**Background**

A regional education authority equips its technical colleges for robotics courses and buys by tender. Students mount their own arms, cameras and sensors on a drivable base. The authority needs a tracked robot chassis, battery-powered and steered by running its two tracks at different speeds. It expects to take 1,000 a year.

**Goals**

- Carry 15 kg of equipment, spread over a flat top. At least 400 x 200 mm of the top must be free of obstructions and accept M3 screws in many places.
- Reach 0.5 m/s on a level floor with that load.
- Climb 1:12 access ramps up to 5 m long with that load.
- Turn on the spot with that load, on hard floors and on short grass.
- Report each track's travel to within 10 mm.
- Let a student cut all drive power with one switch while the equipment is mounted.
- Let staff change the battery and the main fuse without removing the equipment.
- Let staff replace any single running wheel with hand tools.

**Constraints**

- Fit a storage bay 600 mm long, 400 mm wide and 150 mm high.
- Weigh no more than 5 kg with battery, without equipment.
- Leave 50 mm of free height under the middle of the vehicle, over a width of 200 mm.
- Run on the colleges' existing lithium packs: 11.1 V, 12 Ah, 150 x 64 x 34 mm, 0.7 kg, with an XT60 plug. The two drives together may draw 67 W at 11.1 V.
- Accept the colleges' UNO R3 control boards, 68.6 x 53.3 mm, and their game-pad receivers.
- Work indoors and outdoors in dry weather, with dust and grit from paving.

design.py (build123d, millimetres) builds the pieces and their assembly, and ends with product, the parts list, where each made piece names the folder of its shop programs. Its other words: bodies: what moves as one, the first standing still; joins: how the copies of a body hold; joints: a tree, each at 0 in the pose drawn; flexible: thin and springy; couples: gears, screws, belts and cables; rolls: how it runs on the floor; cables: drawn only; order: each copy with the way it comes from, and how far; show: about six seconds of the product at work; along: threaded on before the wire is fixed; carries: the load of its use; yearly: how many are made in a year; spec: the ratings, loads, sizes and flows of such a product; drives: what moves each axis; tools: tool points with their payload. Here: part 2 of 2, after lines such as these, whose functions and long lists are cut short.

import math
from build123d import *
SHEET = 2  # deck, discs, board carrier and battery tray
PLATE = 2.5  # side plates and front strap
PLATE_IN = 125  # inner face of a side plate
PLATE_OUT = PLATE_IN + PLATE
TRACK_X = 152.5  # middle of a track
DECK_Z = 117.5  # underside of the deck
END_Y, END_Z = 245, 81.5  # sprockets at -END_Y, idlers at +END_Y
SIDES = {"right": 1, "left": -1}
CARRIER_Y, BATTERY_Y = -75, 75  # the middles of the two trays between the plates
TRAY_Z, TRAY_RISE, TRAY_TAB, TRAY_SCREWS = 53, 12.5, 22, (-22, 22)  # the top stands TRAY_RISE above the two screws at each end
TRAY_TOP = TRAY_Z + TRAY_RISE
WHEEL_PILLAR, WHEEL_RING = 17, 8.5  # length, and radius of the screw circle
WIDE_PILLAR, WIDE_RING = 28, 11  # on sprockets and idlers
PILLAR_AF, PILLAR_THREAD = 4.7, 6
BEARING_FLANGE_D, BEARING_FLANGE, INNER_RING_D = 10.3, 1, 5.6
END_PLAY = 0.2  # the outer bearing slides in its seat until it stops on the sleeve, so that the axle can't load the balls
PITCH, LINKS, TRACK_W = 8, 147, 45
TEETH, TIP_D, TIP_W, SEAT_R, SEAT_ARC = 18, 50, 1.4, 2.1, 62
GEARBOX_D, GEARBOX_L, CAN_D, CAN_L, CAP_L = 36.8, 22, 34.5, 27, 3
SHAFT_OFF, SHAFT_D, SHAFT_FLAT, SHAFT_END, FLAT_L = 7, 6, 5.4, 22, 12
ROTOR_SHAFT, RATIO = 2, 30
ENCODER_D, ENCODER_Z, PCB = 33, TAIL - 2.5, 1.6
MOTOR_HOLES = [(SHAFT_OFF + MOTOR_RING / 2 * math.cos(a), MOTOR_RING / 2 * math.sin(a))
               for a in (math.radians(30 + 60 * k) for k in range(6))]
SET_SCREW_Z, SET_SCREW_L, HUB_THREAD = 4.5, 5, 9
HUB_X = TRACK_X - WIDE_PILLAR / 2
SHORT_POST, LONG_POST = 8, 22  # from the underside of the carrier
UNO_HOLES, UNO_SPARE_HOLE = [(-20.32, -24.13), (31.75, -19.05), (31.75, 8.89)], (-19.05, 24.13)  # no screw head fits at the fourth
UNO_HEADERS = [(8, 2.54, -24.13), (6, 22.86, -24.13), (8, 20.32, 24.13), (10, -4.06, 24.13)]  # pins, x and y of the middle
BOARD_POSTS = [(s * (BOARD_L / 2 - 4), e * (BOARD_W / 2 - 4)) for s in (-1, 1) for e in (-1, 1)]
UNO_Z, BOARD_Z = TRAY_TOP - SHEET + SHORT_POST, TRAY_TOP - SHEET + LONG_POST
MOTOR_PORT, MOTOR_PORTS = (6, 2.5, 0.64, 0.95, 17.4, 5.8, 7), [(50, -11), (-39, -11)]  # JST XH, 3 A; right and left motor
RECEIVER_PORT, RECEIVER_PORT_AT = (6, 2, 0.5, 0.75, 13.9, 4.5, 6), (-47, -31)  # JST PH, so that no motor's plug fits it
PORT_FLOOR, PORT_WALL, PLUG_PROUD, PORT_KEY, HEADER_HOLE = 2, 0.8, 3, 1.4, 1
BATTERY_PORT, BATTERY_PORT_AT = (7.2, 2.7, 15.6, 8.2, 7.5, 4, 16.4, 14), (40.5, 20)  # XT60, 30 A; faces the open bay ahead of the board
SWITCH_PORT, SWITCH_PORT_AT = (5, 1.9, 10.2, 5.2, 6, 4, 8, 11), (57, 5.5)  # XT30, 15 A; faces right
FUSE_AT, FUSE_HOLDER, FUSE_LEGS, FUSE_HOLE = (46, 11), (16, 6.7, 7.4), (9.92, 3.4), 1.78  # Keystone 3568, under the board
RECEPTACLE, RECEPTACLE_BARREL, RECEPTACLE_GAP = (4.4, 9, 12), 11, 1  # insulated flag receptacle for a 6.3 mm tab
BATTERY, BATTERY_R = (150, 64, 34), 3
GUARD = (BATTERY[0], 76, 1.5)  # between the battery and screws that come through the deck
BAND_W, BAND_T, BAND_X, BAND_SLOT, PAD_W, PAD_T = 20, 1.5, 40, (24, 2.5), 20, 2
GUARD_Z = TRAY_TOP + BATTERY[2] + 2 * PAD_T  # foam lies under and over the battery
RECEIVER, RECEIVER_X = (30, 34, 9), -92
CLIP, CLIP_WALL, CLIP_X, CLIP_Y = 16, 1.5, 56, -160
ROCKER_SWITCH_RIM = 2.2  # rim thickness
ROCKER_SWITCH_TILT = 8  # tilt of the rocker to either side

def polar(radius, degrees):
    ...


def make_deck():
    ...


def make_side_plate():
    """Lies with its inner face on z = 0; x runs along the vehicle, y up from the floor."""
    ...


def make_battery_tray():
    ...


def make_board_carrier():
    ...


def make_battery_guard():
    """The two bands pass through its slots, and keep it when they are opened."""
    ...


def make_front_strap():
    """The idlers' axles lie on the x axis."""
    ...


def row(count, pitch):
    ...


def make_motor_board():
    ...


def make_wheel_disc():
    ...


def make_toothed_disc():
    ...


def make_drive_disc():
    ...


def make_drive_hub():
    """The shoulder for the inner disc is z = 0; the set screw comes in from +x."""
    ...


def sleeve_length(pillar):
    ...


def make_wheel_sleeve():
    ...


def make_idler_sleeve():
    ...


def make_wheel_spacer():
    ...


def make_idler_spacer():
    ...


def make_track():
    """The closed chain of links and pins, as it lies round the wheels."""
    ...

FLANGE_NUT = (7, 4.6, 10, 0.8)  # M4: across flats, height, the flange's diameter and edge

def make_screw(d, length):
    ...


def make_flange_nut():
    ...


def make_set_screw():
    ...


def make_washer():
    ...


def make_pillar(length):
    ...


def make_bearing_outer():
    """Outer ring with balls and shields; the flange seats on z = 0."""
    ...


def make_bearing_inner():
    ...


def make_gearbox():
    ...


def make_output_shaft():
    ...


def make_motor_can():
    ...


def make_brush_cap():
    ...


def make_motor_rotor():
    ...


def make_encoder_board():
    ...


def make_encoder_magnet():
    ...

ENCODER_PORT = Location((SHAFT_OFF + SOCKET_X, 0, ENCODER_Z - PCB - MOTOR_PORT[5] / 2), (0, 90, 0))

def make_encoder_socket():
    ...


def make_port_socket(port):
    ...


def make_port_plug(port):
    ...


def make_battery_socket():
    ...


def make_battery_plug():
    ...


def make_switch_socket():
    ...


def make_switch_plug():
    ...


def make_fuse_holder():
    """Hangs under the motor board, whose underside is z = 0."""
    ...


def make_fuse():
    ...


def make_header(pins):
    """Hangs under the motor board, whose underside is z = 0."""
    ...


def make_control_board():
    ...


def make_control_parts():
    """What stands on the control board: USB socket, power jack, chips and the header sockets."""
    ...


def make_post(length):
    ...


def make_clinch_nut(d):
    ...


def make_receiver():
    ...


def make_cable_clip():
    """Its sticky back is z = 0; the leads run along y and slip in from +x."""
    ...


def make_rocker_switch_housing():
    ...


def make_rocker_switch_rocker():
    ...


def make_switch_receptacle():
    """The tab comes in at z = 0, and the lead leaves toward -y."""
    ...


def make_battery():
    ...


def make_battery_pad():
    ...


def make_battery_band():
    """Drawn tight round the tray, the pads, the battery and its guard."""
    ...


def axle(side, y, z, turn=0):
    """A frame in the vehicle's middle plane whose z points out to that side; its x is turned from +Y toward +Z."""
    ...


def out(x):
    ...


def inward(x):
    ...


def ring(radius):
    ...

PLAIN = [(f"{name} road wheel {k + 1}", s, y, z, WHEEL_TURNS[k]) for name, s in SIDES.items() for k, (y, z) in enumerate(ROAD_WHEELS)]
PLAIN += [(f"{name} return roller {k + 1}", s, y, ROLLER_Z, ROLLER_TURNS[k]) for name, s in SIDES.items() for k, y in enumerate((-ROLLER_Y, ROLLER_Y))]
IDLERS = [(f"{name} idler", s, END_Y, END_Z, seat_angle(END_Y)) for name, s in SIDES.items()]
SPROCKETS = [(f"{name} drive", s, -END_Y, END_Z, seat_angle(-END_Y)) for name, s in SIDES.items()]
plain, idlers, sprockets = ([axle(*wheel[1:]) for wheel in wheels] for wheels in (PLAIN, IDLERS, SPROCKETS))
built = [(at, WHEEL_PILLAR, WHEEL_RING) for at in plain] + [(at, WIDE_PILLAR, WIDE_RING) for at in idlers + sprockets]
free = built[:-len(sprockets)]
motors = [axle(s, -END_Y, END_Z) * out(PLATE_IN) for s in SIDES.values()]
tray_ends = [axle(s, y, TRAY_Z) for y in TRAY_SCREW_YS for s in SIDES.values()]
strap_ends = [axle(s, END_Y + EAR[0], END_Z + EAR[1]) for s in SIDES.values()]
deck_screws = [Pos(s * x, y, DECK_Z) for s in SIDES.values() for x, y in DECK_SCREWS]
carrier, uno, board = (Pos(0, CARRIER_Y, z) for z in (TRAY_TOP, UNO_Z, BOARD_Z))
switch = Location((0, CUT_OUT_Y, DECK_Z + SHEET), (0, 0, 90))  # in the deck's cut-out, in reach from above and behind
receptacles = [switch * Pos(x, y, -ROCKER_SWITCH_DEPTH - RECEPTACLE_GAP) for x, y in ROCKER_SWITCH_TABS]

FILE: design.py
battery_port, switch_port = board * Pos(*BATTERY_PORT_AT, PCB), board * Location((*SWITCH_PORT_AT, PCB), (0, 0, -90))
receiver_port = board * Location((*RECEIVER_PORT_AT, PCB), (0, 0, 90))
motor_ports = [board * Location((x, y, PCB), (0, 0, 180)) for x, y in MOTOR_PORTS]  # keyways to the left, pin 1 at the rear


def faces(at, pillar, proud=0):
    """The two outer faces of a wheel, the inner one first."""
    half = pillar / 2 + SHEET + proud
    return [at * inward(TRACK_X - half), at * out(TRACK_X + half)]


def bearings(at, pillar):
    return [faces(at, pillar)[0], faces(at, pillar, END_PLAY)[1]]


def discs(at, pillar):
    """The inner disc first; each has its lead-in on the outside."""
    return [at * inward(TRACK_X - pillar / 2), at * out(TRACK_X + pillar / 2)]


if __name__ == "__main__":
    side_plate = make_side_plate()
    wheel_disc, toothed_disc, drive_disc, drive_hub = make_wheel_disc(), make_toothed_disc(), make_drive_disc(), make_drive_hub()
    wheel_sleeve, idler_sleeve, wheel_spacer, idler_spacer = make_wheel_sleeve(), make_idler_sleeve(), make_wheel_spacer(), make_idler_spacer()
    track = make_track()
    short_pillar, long_pillar, outer_ring, inner_ring = make_pillar(WHEEL_PILLAR), make_pillar(WIDE_PILLAR), make_bearing_outer(), make_bearing_inner()
    m3x5, m3x6, m3x8 = (make_screw(3, length) for length in (5, 6, 8))
    m4x8, m4x45, m4x55 = (make_screw(4, length) for length in (8, 45, 55))
    m3_nut, m4_nut, flange_nut, washer, set_screw = make_clinch_nut(3), make_clinch_nut(4), make_flange_nut(), make_washer(), make_set_screw()
    gearbox, output_shaft, can, cap, rotor = make_gearbox(), make_output_shaft(), make_motor_can(), make_brush_cap(), make_motor_rotor()
    encoder, magnet, socket = make_encoder_board(), make_encoder_magnet(), make_encoder_socket()
    motor_socket, motor_plug, receptacle = make_port_socket(MOTOR_PORT), make_port_plug(MOTOR_PORT), make_switch_receptacle()
    short_post, long_post = make_post(SHORT_POST), make_post(LONG_POST)
    pad, band, clip = make_battery_pad(), make_battery_band(), make_cable_clip()
    headers = [board * Pos(x, y) * make_header(pins) for pins, x, y in UNO_HEADERS]

    assembly = Compound(children=[
        Pos(0, 0, DECK_Z) * make_deck(),  # Deck-1
        *[axle(s, 0, 0, 90 - 90 * s) * out(PLATE_IN) * side_plate for s in SIDES.values()],  # Side plate
        Pos(0, CARRIER_Y, TRAY_Z) * make_board_carrier(),  # Board carrier-1
        Pos(0, BATTERY_Y, TRAY_Z) * make_battery_tray(),  # Battery tray-1
        *[at * out(PLATE_OUT) * m4x8 for at in tray_ends],  # Tray screw
        *[at * inward(PLATE_IN - SHEET) * m4_nut for at in tray_ends],  # Tray nut
        Pos(0, END_Y, END_Z) * make_front_strap(),  # Front strap-1
        *[at * out(PLATE_OUT) * m3x8 for at in strap_ends],  # Strap screw
        *[at * inward(PLATE_IN - PLATE) * m3_nut for at in strap_ends],  # Strap nut
        *[at * out(SHEET) * m3x8 for at in deck_screws],  # Deck screw
        *[at * inward(-PLATE) * m3_nut for at in deck_screws],  # Deck nut
        *[place * wheel_disc for at in plain for place in discs(at, WHEEL_PILLAR)],  # Wheel disc
        *[place * toothed_disc for at in idlers for place in discs(at, WIDE_PILLAR)],  # Toothed disc
        *[discs(at, WIDE_PILLAR)[0] * toothed_disc for at in sprockets],  # Toothed disc
        *[discs(at, WIDE_PILLAR)[1] * drive_disc for at in sprockets],  # Drive disc
        *[at * out(TRACK_X - WHEEL_PILLAR / 2) * spot * short_pillar for at in plain for spot in ring(WHEEL_RING)],  # Short pillar
        *[at * out(HUB_X) * spot * long_pillar for at in idlers + sprockets for spot in ring(WIDE_RING)],  # Long pillar
        *[face * spot * m3x6 for at, pillar, radius in built for face in faces(at, pillar) for spot in ring(radius)],  # Wheel screw
        *[place * outer_ring for at, pillar, _ in free for place in bearings(at, pillar)],  # Bearing outer ring
        *[place * inner_ring for at, pillar, _ in free for place in bearings(at, pillar)],  # Bearing inner ring
        *[at * out(TRACK_X - (sleeve_length(WHEEL_PILLAR) - END_PLAY) / 2) * wheel_sleeve for at in plain],  # Wheel sleeve
        *[at * out(TRACK_X - (sleeve_length(WIDE_PILLAR) - END_PLAY) / 2) * idler_sleeve for at in idlers],  # Idler sleeve
        *[at * out(PLATE_OUT) * wheel_spacer for at in plain],  # Wheel spacer
        *[at * out(PLATE_OUT) * idler_spacer for at in idlers],  # Idler spacer
        *[faces(at, WHEEL_PILLAR, BEARING_FLANGE + END_PLAY)[1] * m4x45 for at in plain],  # Wheel axle
        *[faces(at, WIDE_PILLAR, BEARING_FLANGE + END_PLAY)[1] * m4x55 for at in idlers],  # Idler axle
        *[at * inward(PLATE_IN) * flange_nut for at in plain],  # Axle nut
        *[at * inward(PLATE_IN - PLATE) * flange_nut for at in idlers],  # Axle nut
        *[at * out(HUB_X) * drive_hub for at in sprockets],  # Drive hub
        *[at * Location((SHAFT_FLAT - SHAFT_D / 2 + SET_SCREW_L, 0, HUB_X + SET_SCREW_Z), (0, 90, 0)) * set_screw for at in sprockets],  # Set screw
        *[faces(at, WIDE_PILLAR)[1] * washer for at in sprockets],  # Hub washer
        *[faces(at, WIDE_PILLAR, 0.8)[1] * m4x8 for at in sprockets],  # Hub screw
        *[at * gearbox for at in motors],  # Gearbox
        *[at * out(PLATE_IN) * output_shaft for at in sprockets],  # Output shaft
        *[at * can for at in motors],  # Motor can
        *[at * cap for at in motors],  # Brush cap
        *[at * rotor for at in motors],  # Motor rotor
        *[at * encoder for at in motors],  # Encoder board
        *[at * magnet for at in motors],  # Encoder magnet
        *[at * socket for at in motors],  # Encoder socket
        *[at * Pos(u, v, PLATE) * m3x5 for at in motors for u, v in MOTOR_HOLES],  # Motor screw
        *[at * ENCODER_PORT * motor_plug for at in motors],  # Encoder plug
        *[carrier * Pos(x, y, -SHEET) * short_post for x, y in UNO_HOLES],  # Short post
        *[carrier * Pos(x, y, -SHEET) * long_post for x, y in BOARD_POSTS],  # Long post
        uno * make_control_board(),  # Control board-1
        uno * make_control_parts(),  # Control board parts-1
        board * make_motor_board(),  # Motor board-1
        *[uno * Pos(x, y, PCB) * m3x6 for x, y in UNO_HOLES],  # Board screw
        *[board * Pos(x, y, PCB) * m3x6 for x, y in BOARD_POSTS],  # Board screw
        *headers[0::2],  # Eight-pin header
        headers[1],  # Six-pin header-1
        headers[3],  # Ten-pin header-1
        *[at * motor_socket for at in motor_ports],  # Motor socket
        *[at * motor_plug for at in motor_ports],  # Motor plug
        battery_port * make_battery_socket(),  # Battery socket-1
        battery_port * make_battery_plug(),  # Battery plug-1
        switch_port * make_switch_socket(),  # Switch socket-1
        switch_port * make_switch_plug(),  # Switch plug-1
        board * Pos(*FUSE_AT) * make_fuse_holder(),  # Fuse holder-1
        board * Pos(*FUSE_AT, -FUSE_HOLDER[2]) * make_fuse(),  # Fuse-1
        receiver_port * make_port_socket(RECEIVER_PORT),  # Receiver socket-1
        receiver_port * make_port_plug(RECEIVER_PORT),  # Receiver plug-1
        carrier * Pos(RECEIVER_X, 0) * make_receiver(),  # Receiver-1
        *[Location((s * CLIP_X, CLIP_Y, DECK_Z), (0, 0, 90 + 90 * s)) * clip for s in SIDES.values()],  # Cable clip
        switch * make_rocker_switch_housing(),  # Main switch-1
        switch * make_rocker_switch_rocker(),  # Switch rocker-1
        *[at * receptacle for at in receptacles],  # Switch receptacle
        *[Pos(0, BATTERY_Y + v, z) * pad for z in (TRAY_TOP, GUARD_Z - PAD_T) for v in row(2, BATTERY[1] - PAD_W)],  # Battery pad
        Pos(0, BATTERY_Y, TRAY_TOP + PAD_T) * make_battery(),  # Battery-1
        Pos(0, BATTERY_Y, GUARD_Z) * make_battery_guard(),  # Battery guard-1
        *[Pos(s * BAND_X, BATTERY_Y, TRAY_TOP) * band for s in SIDES.values()],  # Battery band
        *[Pos(s * TRACK_X, 0, 0) * track for s in SIDES.values()],  # Track
    ])


# ================================================================ product
def copies(piece, index, count=1):
    """The names of the copies of a piece that belong to the index-th user, when each has count of them."""
    return [f"{piece}-{index * count + k + 1}" for k in range(count)]


def made(folder, material, finish, **more):
    return {"folder": folder, "material": material, "finish": finish, **more}


def tapped(d, start, end):
    return {"male": False, "d": d, "pitch": {3: 0.5, 4: 0.7}[d], "from": list(start), "to": list(end)}


def pillar_piece(length, grams):
    return {"bought": f"hexagon standoff M3 x {length}, female-female, {PILLAR_AF} across flats, brass", "material": "brass", "finish": "brass", "grams": grams,
            "threads": [tapped(3, (0, 0, 0), (0, 0, PILLAR_THREAD)), tapped(3, (0, 0, length), (0, 0, length - PILLAR_THREAD))]}


def gearmotor(material, finish, grams, **more):
    return {"bought": "gear motor 37 mm, 12 V, spur gearbox 30:1, 310 rpm, 0.2 N m, 5 A at stall, with Hall encoder", "material": material, "finish": finish, "grams": grams, **more}


def step(names, way, travel=30):
    return {"put": names, "from": list(way), "travel": travel}


def lead(d, colour, *points):
    return {"d": d, "finish": f"{colour} plastic", "through": [["frame", list(at), list(way)] for at, way in points]}


def part(name, material, finish, grams):
    return {"bought": name, "material": material, "finish": finish, "grams": grams}


ALU, BAR, HARD_BAR = "aluminium 5052-H32", "aluminium 6061-T6", "aluminium 7075-T6"
BEARING = "flanged ball bearing F684ZZ 4 x 9 x 4"
UNO = "microcontroller module UNO R3, ATmega328P 16 MHz, 7 to 12 V"
SWITCH = "rectangular rocker switch 31 x 25, cut-out 28.5 x 22, 1-pole, 16 A"
BATTERY_GRAMS, ELECTRICS_GRAMS = 700, 160
bodies, joints, joins, couples, order = {"frame": []}, [], [], [], []
ABOVE, BELOW, AHEAD, BEHIND = (0, 0, 1), (0, 0, -1), (0, 1, 0), (0, -1, 0)
LEFTWARD, RIGHTWARD = (-1, 0, 0), (1, 0, 0)

# Clinch nuts and posts go in first, so that the frame has no loose nut
TRAY_NUTS, STRAP_NUTS, POSTS = copies("Tray nut", 0, 8), copies("Strap nut", 0, 2), copies("Short post", 0, 3) + copies("Long post", 0, 4)
MEMBERS = {"Board carrier-1": TRAY_NUTS[:4], "Battery tray-1": TRAY_NUTS[4:], "Front strap-1": STRAP_NUTS}
for member, nuts in MEMBERS.items():
    joins += [[nut, member, "press"] for nut in nuts]
    order.append({"group": member[:-2].lower(), "steps": [{"put": [member]}, step(nuts[0::2], LEFTWARD), step(nuts[1::2], RIGHTWARD)]})
for i, name in enumerate(SIDES):
    joins += [[nut, f"Side plate-{i + 1}", "press"] for nut in copies("Deck nut", i, 4)]
    order.append({"group": f"{name} plate", "steps": [{"put": [f"Side plate-{i + 1}"]}, step(copies("Deck nut", i, 4), BELOW)]})
joins += [[post, "Board carrier-1", "press"] for post in POSTS]

# Boards
HEADERS = ["Eight-pin header-1", "Eight-pin header-2", "Six-pin header-1", "Ten-pin header-1"]
SOCKETS = copies("Motor socket", 0, 2) + ["Receiver socket-1", "Switch socket-1", "Battery socket-1"]
PLUGS = [name.replace("socket", "plug") for name in SOCKETS]
joins += [[name, "Motor board-1", "solder"] for name in HEADERS + SOCKETS + ["Fuse holder-1"]]
order += [{"group": "motor board", "steps": [{"put": ["Motor board-1"]}, step(HEADERS + ["Fuse holder-1"], BELOW), step(SOCKETS, ABOVE)]},
          {"group": "electrics", "steps": [
              {"put": ["@board carrier"]}, step(POSTS, BELOW), step(["Receiver-1"], ABOVE), step(["Control board-1", "Control board parts-1"], ABOVE),
              step(copies("Board screw", 0, 7)[:3], ABOVE), step(["@motor board"], ABOVE), step(copies("Board screw", 0, 7)[3:], ABOVE)]}]

# Frame: each cross member is screwed to the right plate as it is put there, and the left plate closes the frame
order.append({"put": ["@right plate"]})
screws = {group: [nut.replace("nut", "screw") for nut in nuts] for group, nuts in zip(("@electrics", "@battery tray", "@front strap"), MEMBERS.values())}
for group, names in screws.items():
    order += [step([group], LEFTWARD), step(names[0::2], RIGHTWARD)]
order += [step(["@left plate"], LEFTWARD), step([name for names in screws.values() for name in names[1::2]], LEFTWARD)]

# Road wheels, return rollers and idlers. Each is stacked on its own axle, which pilots the sleeve and lines up the two bearings.
# The axle is tightened to 1.5 N m; then the outer disc, centred by its bearing, is screwed fast, and the compound in the seats sets.
# The flanges keep each wheel on its axle. Every screw that has no serrated nut goes in with thread locker.
for n, (name, s, y, z, _) in enumerate(PLAIN + IDLERS):
    kind, disc, pillar, k = ("Wheel", "Wheel disc", "Short pillar", n) if n < len(PLAIN) else ("Idler", "Toothed disc", "Long pillar", n - len(PLAIN))
    pair, pillars, screws = copies(disc, k, 2), copies(pillar, k, 3), copies("Wheel screw", n, 6)
    outer, inner = copies("Bearing outer ring", n, 2), copies("Bearing inner ring", n, 2)
    outside, inside = (s, 0, 0), (-s, 0, 0)
    bodies[name] = pair + pillars + screws + outer
    joints.append({"name": name, "type": "hinge", "on": "frame", "moves": name, "at": [s * TRACK_X, y, z], "axis": [-1, 0, 0]})
    joins += [[outer[0], pair[0], "glue"], [outer[1], pair[1], "glue"]]
    order += [{"group": f"{name} cage", "steps": [{"put": pair[:1]}, step(pillars, outside), step(screws[:3], inside)]},
              {"group": name, "steps": [
                  {"put": copies(f"{kind} axle", k)}, *(step(names, inside, 60) for names in (
                      [outer[1], inner[1]], pair[1:], copies(f"{kind} sleeve", k), [f"@{name} cage"], [outer[0], inner[0]], copies(f"{kind} spacer", k)))]},
              step([f"@{name}"], outside, 60), step(copies("Axle nut", n), inside, 15), step(screws[3:], outside)]

# Gearmotors and sprockets
for i, (name, s, y, z, turn) in enumerate(SPROCKETS):
    one = lambda *pieces: [f"{piece}-{i + 1}" for piece in pieces]
    rotor_name, outside, inside = name.replace("drive", "rotor"), (s, 0, 0), (-s, 0, 0)
    disc, pillars = copies("Toothed disc", 2 * len(IDLERS) + i), copies("Long pillar", len(IDLERS) + i, 3)
    screws = copies("Wheel screw", len(free) + i, 6)
    bodies[name] = one("Output shaft", "Drive hub", "Set screw", "Drive disc", "Hub washer", "Hub screw") + disc + pillars + screws
    bodies[rotor_name] = one("Motor rotor", "Encoder magnet")
    joints += [{"name": name, "type": "hinge", "on": "frame", "moves": name, "at": [s * TRACK_X, y, z], "axis": [-1, 0, 0]},
               {"name": rotor_name, "type": "hinge", "on": "frame", "moves": rotor_name, "at": [s * (PLATE_IN - GEARBOX_L), y + SHAFT_OFF, z], "axis": [-1, 0, 0]}]
    couples.append({"follows": rotor_name, "drive": name, "ratio": RATIO, "between": one("Motor rotor", "Output shaft"), "unit": True})
    order += [step(one("Gearbox", "Output shaft", "Motor can", "Brush cap", "Motor rotor", "Encoder board", "Encoder magnet", "Encoder socket"), inside, 40),
              step(copies("Motor screw", i, 6), outside),
              {"group": name, "steps": [
                  {"put": one("Drive hub")}, step(disc, inside), step(pillars, outside), step(screws[:3], inside), step(one("Drive disc"), outside),
                  step(screws[3:], outside), step(one("Hub washer"), outside), step(one("Hub screw"), outside)]},
              step([f"@{name}"], outside, 50), step(one("Set screw"), (0, *polar(1, turn)), 25)]

# Deck, with the switch and the cable clips
CLIPS, RECEPTACLES, BANDS = copies("Cable clip", 0, 2), copies("Switch receptacle", 0, 2), copies("Battery band", 0, 2)
bodies["rocker"] = ["Switch rocker-1"]
joints.append({"name": "main switch", "type": "hinge", "on": "frame", "moves": "rocker", "at": list(switch.position + Vector(0, 0, ROCKER_SWITCH_RIM / 2)),
               "axis": [-1, 0, 0], "range": [0, 2 * ROCKER_SWITCH_TILT], "holds_by": ["Main switch-1", "Switch rocker-1"]})
joins.append(["Main switch-1", "Deck-1", "snap"])
# Plugs, headers and the fuse are held by sprung contacts and pull out by hand
joins += [[p, q, "press"] for p, q in zip(PLUGS + copies("Encoder plug", 0, 2), SOCKETS + copies("Encoder socket", 0, 2))]
joins += [[header, "Control board parts-1", "press"] for header in HEADERS]
joins += [["Fuse-1", "Fuse holder-1", "press"], *([name, "Main switch-1", "press"] for name in RECEPTACLES)]
# Pads, clips and receiver stick by their own foam tape
STUCK = {"Battery tray-1": copies("Battery pad", 0, 2), "Battery guard-1": copies("Battery pad", 1, 2), "Deck-1": CLIPS, "Board carrier-1": ["Receiver-1"]}
joins += [[name, base, "glue"] for base, names in STUCK.items() for name in names]
order += [step(STUCK["Battery tray-1"], ABOVE, 60), step(copies("Encoder plug", 0, 2), AHEAD, 15), step(PLUGS[:3], ABOVE, 15), step(["Switch plug-1"], RIGHTWARD, 15),
          step(["Deck-1"], ABOVE), step(copies("Deck screw", 0, 8), ABOVE), step(CLIPS, BELOW),
          step(["Main switch-1", "Switch rocker-1"], ABOVE, 40), step(RECEPTACLES, BELOW)]

# Battery and fuse go in after the deck, and are changed from below with the deck and its load in place.
# The bands close by hook and loop under the tray
joins += [[band, held, "tie"] for band in BANDS for held in ("Battery-1", "Battery guard-1", "Battery tray-1")]
order += [{"group": "guard", "steps": [{"put": ["Battery guard-1"]}, step(STUCK["Battery guard-1"], BELOW)]},
          *({"put": [name], "path": [[0, GUARD[1], 0], [0, 0, -GUARD_Z]]} for name in ("Battery-1", "@guard")), {"put": BANDS, "in_place": "wound"},
          step(["Fuse-1"], BELOW, 40), {"put": ["Battery plug-1"], "path": [[0, 15, 0], [0, 0, -50]]}]

# Tracks: each is threaded round its wheels and closed with its last pin; it turns the idler, the road wheels and the return rollers.
order.append({"put": copies("Track", 0, 2), "in_place": "threaded"})
for name, s, *_ in PLAIN + IDLERS:
    i = list(SIDES.values()).index(s)
    driver = [f"Toothed disc-{2 * len(IDLERS) + i + 1}", f"Drive disc-{i + 1}"]
    for pair in zip(bodies[name], driver if name.endswith("idler") else driver[:1]):
        couples.append({"follows": name, "drive": SPROCKETS[i][0], "between": list(pair), "belt": f"Track-{i + 1}"})

# Supply rails
#   VBAT  battery, 11.1 V (12.6 V full): red and black 1.5 mm2 leads to J1 (XT60, 30 A), then the 15 A blade fuse F1. The board takes 8 to 20 V.
#   VM    VBAT through the main switch on the deck (16 A; two 1.5 mm2 leads from J2, XT30, 15 A): 7.4 A at most with two motors and the servos, 11.4 A with four.
#         The switch is the stop: it cuts all four bridges and both regulators. There is no brake; the tracks then run down against the gears.
#   8 V   regulator U6 on VM, 0.15 A: the control board's VIN, and nothing else.
#   6 V   step-down converter U5 on VM, 2 A: the two servo outputs.
#   5 V   the control board's regulator, 0.1 A: encoders, trimmers and wireless module; its 3.3 V feeds the game-pad receiver.
# Loads
#   Right motor  bridge U1 (DRV8874, 6 A, limited to 3 A; D5, D6), resettable fuse F2, J3 (JST XH, 3 A), red and white 0.35 mm2 leads.
#   Left motor   bridge U2 (the same; D3, D11), F3, J4, red and white leads. The bridges brake by shorting the motors.
#                F2 and F3 hold 1.5 A for good and pass 3 A for the seconds of a turn or a sill; they open before a stalled winding overheats.
#   Receiver     J9 (JST PH): 3.3 V and ground; select, clock and command from A2, A3 and D13 through dividers to 3.3 V;
#                data to D12, pulled up to 3.3 V. Without its signal the motors stop.
#   Encoders     blue 5 V, black ground; yellow and green to D2, D4 (right) and D7, D8 (left), in the same plugs.
#                Both cables are alike, pin 1 to pin 1: red, black, yellow, green, blue, white. Pin 1 is uppermost on the right motor and lowest on the left.
#   Bridges U3 and U4 (DRV8871, limited to 2 A) on J5 and J6 are spare, for a second pair of motors in the front ends of the plates.
MOTOR_PLUG_TOP, RECEIVER_PLUG_TOP = (BOARD_Z + PCB + port[6] + PLUG_PROUD for port in (MOTOR_PORT, RECEIVER_PORT))
LEAD_COLOURS, CLIP_Z = ("red", "black", "yellow", "green", "blue", "white"), DECK_Z - 1.5 * CLIP_WALL


def plug_end(at, port, u):
    """Where a lead leaves the plug of a lying connector."""
    return (at * Pos(u, port[6] + port[7], port[3] / 2)).position


cables = []
for s, (x, y) in zip(SIDES.values(), MOTOR_PORTS):
    start_x, start_y = s * (PLATE_IN + ENCODER_PORT.position.Z), ENCODER_PORT.position.X + MOTOR_PORT[6] + PLUG_PROUD - END_Y
    for colour, v in zip(LEAD_COLOURS, row(6, 1)):
        plug_y = CARRIER_Y + y + MOTOR_PORT[1] * v
        cables.append(lead(1.3, colour, ((start_x, start_y, END_Z - s * MOTOR_PORT[1] * v), AHEAD),
                           *[((s * (CLIP_X - 1.6 * v), CLIP_Y + e * CLIP / 2, CLIP_Z), AHEAD) for e in (-1, 1)],
                           ((x - s * 1.6 * v, plug_y - 14, 112), AHEAD), ((x, plug_y, MOTOR_PLUG_TOP), BELOW)))
for colour, u in zip(("black", "red"), row(2, BATTERY_PORT[0])):
    end = plug_end(battery_port, BATTERY_PORT, u)
    cables.append(lead(2.6, colour, ((BATTERY[0] / 2, BATTERY_Y - 15 + u, end.Z), RIGHTWARD), ((98 + u, BATTERY_Y - 38, end.Z), BEHIND),
                       ((68, 12 - u, end.Z), LEFTWARD), (end, BEHIND)))
for at, u in zip(receptacles, row(2, SWITCH_PORT[0])):
    start, end = (at * Pos(0, -RECEPTACLE_BARREL, RECEPTACLE[0] / 2 - RECEPTACLE[2] + 0.3)).position, plug_end(switch_port, SWITCH_PORT, u)
    cables.append(lead(2.6, "black", (start, RIGHTWARD), ((32 - u, -185, start.Z), AHEAD), ((98 - u, -100, end.Z), AHEAD), (end, LEFTWARD)))
for colour, v in zip(LEAD_COLOURS, row(*RECEIVER_PORT[:2])):
    x, y, _ = receiver_port.position
    cables.append(lead(1, colour, ((RECEIVER_X - v, CARRIER_Y - 13, TRAY_TOP + RECEIVER[2]), ABOVE),
                       ((x - 20, y + 1, 105 + 0.6 * v), RIGHTWARD), ((x + v, y, RECEIVER_PLUG_TOP), BELOW)))


def drive(way, seconds):
    return {"move": {"roll": way, **{name: round(360 * way / (TEETH * PITCH)) for name, *_ in SPROCKETS}}, "seconds": seconds}


product = {
    "name": "Tracked skid-steer robot chassis",
    "yearly": 1000,
    "pieces": {
        "Deck": made("deck", ALU, "#e4e5e8 anodised aluminium"),
        "Side plate": made("side_plate", ALU, "#d6d7d9 anodised aluminium"),
        "Battery tray": made("battery_tray", ALU, "black anodised aluminium"),
        "Battery guard": made("battery_guard", ALU, "aluminium"),
        "Front strap": made("front_strap", ALU, "black anodised aluminium"),
        "Wheel disc": made("wheel_disc", ALU, "#e4e5e8 anodised aluminium"),
        "Toothed disc": made("toothed_disc", ALU, "#e4e5e8 anodised aluminium"),
        "Drive disc": made("drive_disc", ALU, "#e4e5e8 anodised aluminium"),
        "Drive hub": made("drive_hub", BAR, "aluminium"),
        "Wheel sleeve": made("wheel_sleeve", HARD_BAR, "aluminium"),
        "Idler sleeve": made("idler_sleeve", HARD_BAR, "aluminium"),
        "Wheel spacer": made("wheel_spacer", HARD_BAR, "aluminium"),
        "Idler spacer": made("idler_spacer", HARD_BAR, "aluminium"),
        "Board carrier": made("board_carrier", ALU, "black anodised aluminium"),
        "Motor board": made("motor_board", "FR4", "black plastic"),
        "Track": part(f"plastic track chain {TRACK_W} wide, {PITCH} mm pitch, {LINKS} acetal links on stainless pins", "acetal (POM)", "black plastic", 325),
        "Short pillar": pillar_piece(WHEEL_PILLAR, 2.0),
        "Long pillar": pillar_piece(WIDE_PILLAR, 3.8),
        "Bearing outer ring": {"bought": BEARING, "material": "steel", "finish": "steel", "grams": 0.8},
        "Bearing inner ring": {"bought": BEARING, "material": "steel", "finish": "steel", "grams": 0.3},
        "Wheel screw": {"bought": "ISO4762 M3x6", "finish": "stainless steel"},
        "Motor screw": {"bought": "ISO4762 M3x5", "finish": "stainless steel"},
        "Deck screw": {"bought": "ISO4762 M3x8", "finish": "stainless steel"},
        "Hub screw": {"bought": "ISO4762 M4x8", "finish": "stainless steel"},
        "Strap screw": {"bought": "ISO4762 M3x8", "finish": "stainless steel"},
        "Tray screw": {"bought": "ISO4762 M4x8", "finish": "stainless steel"},

        "Wheel axle": {"bought": "ISO4762 M4x45", "finish": "stainless steel"},
        "Idler axle": {"bought": "ISO4762 M4x55", "finish": "stainless steel"},
        "Deck nut": {"bought": "CLINCH M3"},
        "Strap nut": {"bought": "CLINCH M3"},
        "Tray nut": {"bought": "CLINCH M4"},
        "Axle nut": part("serrated flange nut M4, class 8, zinc plated", "steel", "zinc steel", 1.46) | {"threads": [tapped(4, (0, 0, 0), (0, 0, FLANGE_NUT[1]))]},
        "Hub washer": {"bought": "ISO7089 M4"},
        "Set screw": {"bought": f"ISO4026 M4x{SET_SCREW_L}"},
        "Gearbox": gearmotor("steel", "#a9aba8 steel", 85, threads=[tapped(3, (u, v, 0), (u, v, -3)) for u, v in MOTOR_HOLES]),
        "Output shaft": gearmotor("steel", "steel", 9),
        "Motor can": gearmotor("steel", "zinc steel", 55),
        "Brush cap": gearmotor("PA6", "#6b5a3c plastic", 5),
        "Motor rotor": gearmotor("steel", "copper", 34),
        "Encoder board": gearmotor("FR4", "black plastic", 3),
        "Encoder magnet": gearmotor("ferrite", "black plastic", 3),
        "Encoder socket": gearmotor("PA6", "#e4e2c0 plastic", 1),
        "Encoder plug": part("plug JST XHP-6, 3 A", "PA6", "#e4e2c0 plastic", 0.6),
        "Motor socket": part("board socket JST B6B-XH-A, 3 A", "PA6", "white plastic", 0.6),
        "Motor plug": part("plug JST XHP-6, 3 A", "PA6", "white plastic", 0.6),
        "Battery socket": part("board socket XT60PW-M, 30 A", "PA6", "yellow plastic", 4),
        "Battery plug": part("plug XT60H-F, 30 A", "PA6", "yellow plastic", 4),
        "Switch socket": part("board socket XT30PW-F, 15 A", "PA6", "yellow plastic", 1.4),
        "Switch plug": part("plug XT30U-M, 15 A", "PA6", "yellow plastic", 1),
        "Switch receptacle": part("insulated flag receptacle for a 6.3 mm tab, 1.5 mm2, 15 A", "PA6", "black plastic", 1),
        "Fuse holder": part("board holder for a mini blade fuse, Keystone 3568, 20 A", "PA6", "black plastic", 1.5),
        "Fuse": part("mini blade fuse 15 A, 32 V", "PA6", "blue plastic", 0.6),
        "Receiver socket": part("board socket JST B6B-PH-K, 2 A", "PA6", "white plastic", 0.3),
        "Receiver plug": part("plug JST PHR-6, 2 A", "PA6", "white plastic", 0.3),
        "Receiver": part("game-pad receiver module 2.4 GHz, 3.3 V, six leads, on foam tape", "ABS", "black plastic", 10),
        "Cable clip": part(f"self-adhesive flat cable clip {CLIP} x {CLIP}, nylon", "PA6", "white plastic", 0.7),
        "Six-pin header": part("board-to-board connector, pin header 1x6, 2.54 mm pitch, long pins", "PA6", "black plastic", 0.4),
        "Eight-pin header": part("board-to-board connector, pin header 1x8, 2.54 mm pitch, long pins", "PA6", "black plastic", 0.5),
        "Ten-pin header": part("board-to-board connector, pin header 1x10, 2.54 mm pitch, long pins", "PA6", "black plastic", 0.7),
        "Control board": part(UNO, "FR4", "#1d3f94 plastic", 11),
        "Control board parts": part(UNO, "PA6", "black plastic", 14),
        "Main switch": part(SWITCH, "pa66", "black plastic", 9.4),
        "Switch rocker": part(SWITCH, "pa66", "black plastic", 3.1),
        "Battery": part("lithium polymer battery pack 3S, 11.1 V, 12 Ah, with protection board, thermistor and charge socket", "PVC", "#1f5fc4 plastic", BATTERY_GRAMS),
        "Battery pad": part("self-adhesive foam tape 20 x 2, 150 long", "foam", "black foam", 0.5),
        "Battery band": part("hook-and-loop strap 20 x 250", "fabric", "black fabric", 4) | {"flexible": True},
        "Short post": {"bought": f"STANDOFF M3x{SHORT_POST}"},
        "Long post": {"bought": f"STANDOFF M3x{LONG_POST}"},
        "Board screw": {"bought": "ISO4762 M3x6", "finish": "stainless steel"},
    },
    "bodies": bodies,
    "joins": joins,
    "joints": joints,
    "couples": couples,
    # A 12 V, 310 rpm gearmotor of this size gives 0.21 N m an ampere (0.42 N m at 2 A on its data sheet)
    "drives": [{"joint": name, "by": [f"Gearbox-{i + 1}", f"Output shaft-{i + 1}"], "rated": 0.2, "peak": 0.6, "speed": 1850}
               for i, (name, *_) in enumerate(SPROCKETS)],
    "tools": [{"on": "Deck-1", "at": [0, 0, DECK_Z + SHEET], "payload_kg": 15}],
    "order": order,
    "cables": cables,
    "carries": [{"on": ["Deck-1"], "newtons": 150}],
    "rolls": {"along": [0, 1, 0], "wheels": []},
    "show": [{"move": {"main switch": 2 * ROCKER_SWITCH_TILT}, "seconds": 0.5}, drive(500, 2.5), drive(-200, 1.5), drive(0, 1.5)],
    "spec": {"size": [355, 545, 125], "grams": 3140 + BATTERY_GRAMS + ELECTRICS_GRAMS, "volts": 11.1, "watts": 67},
}
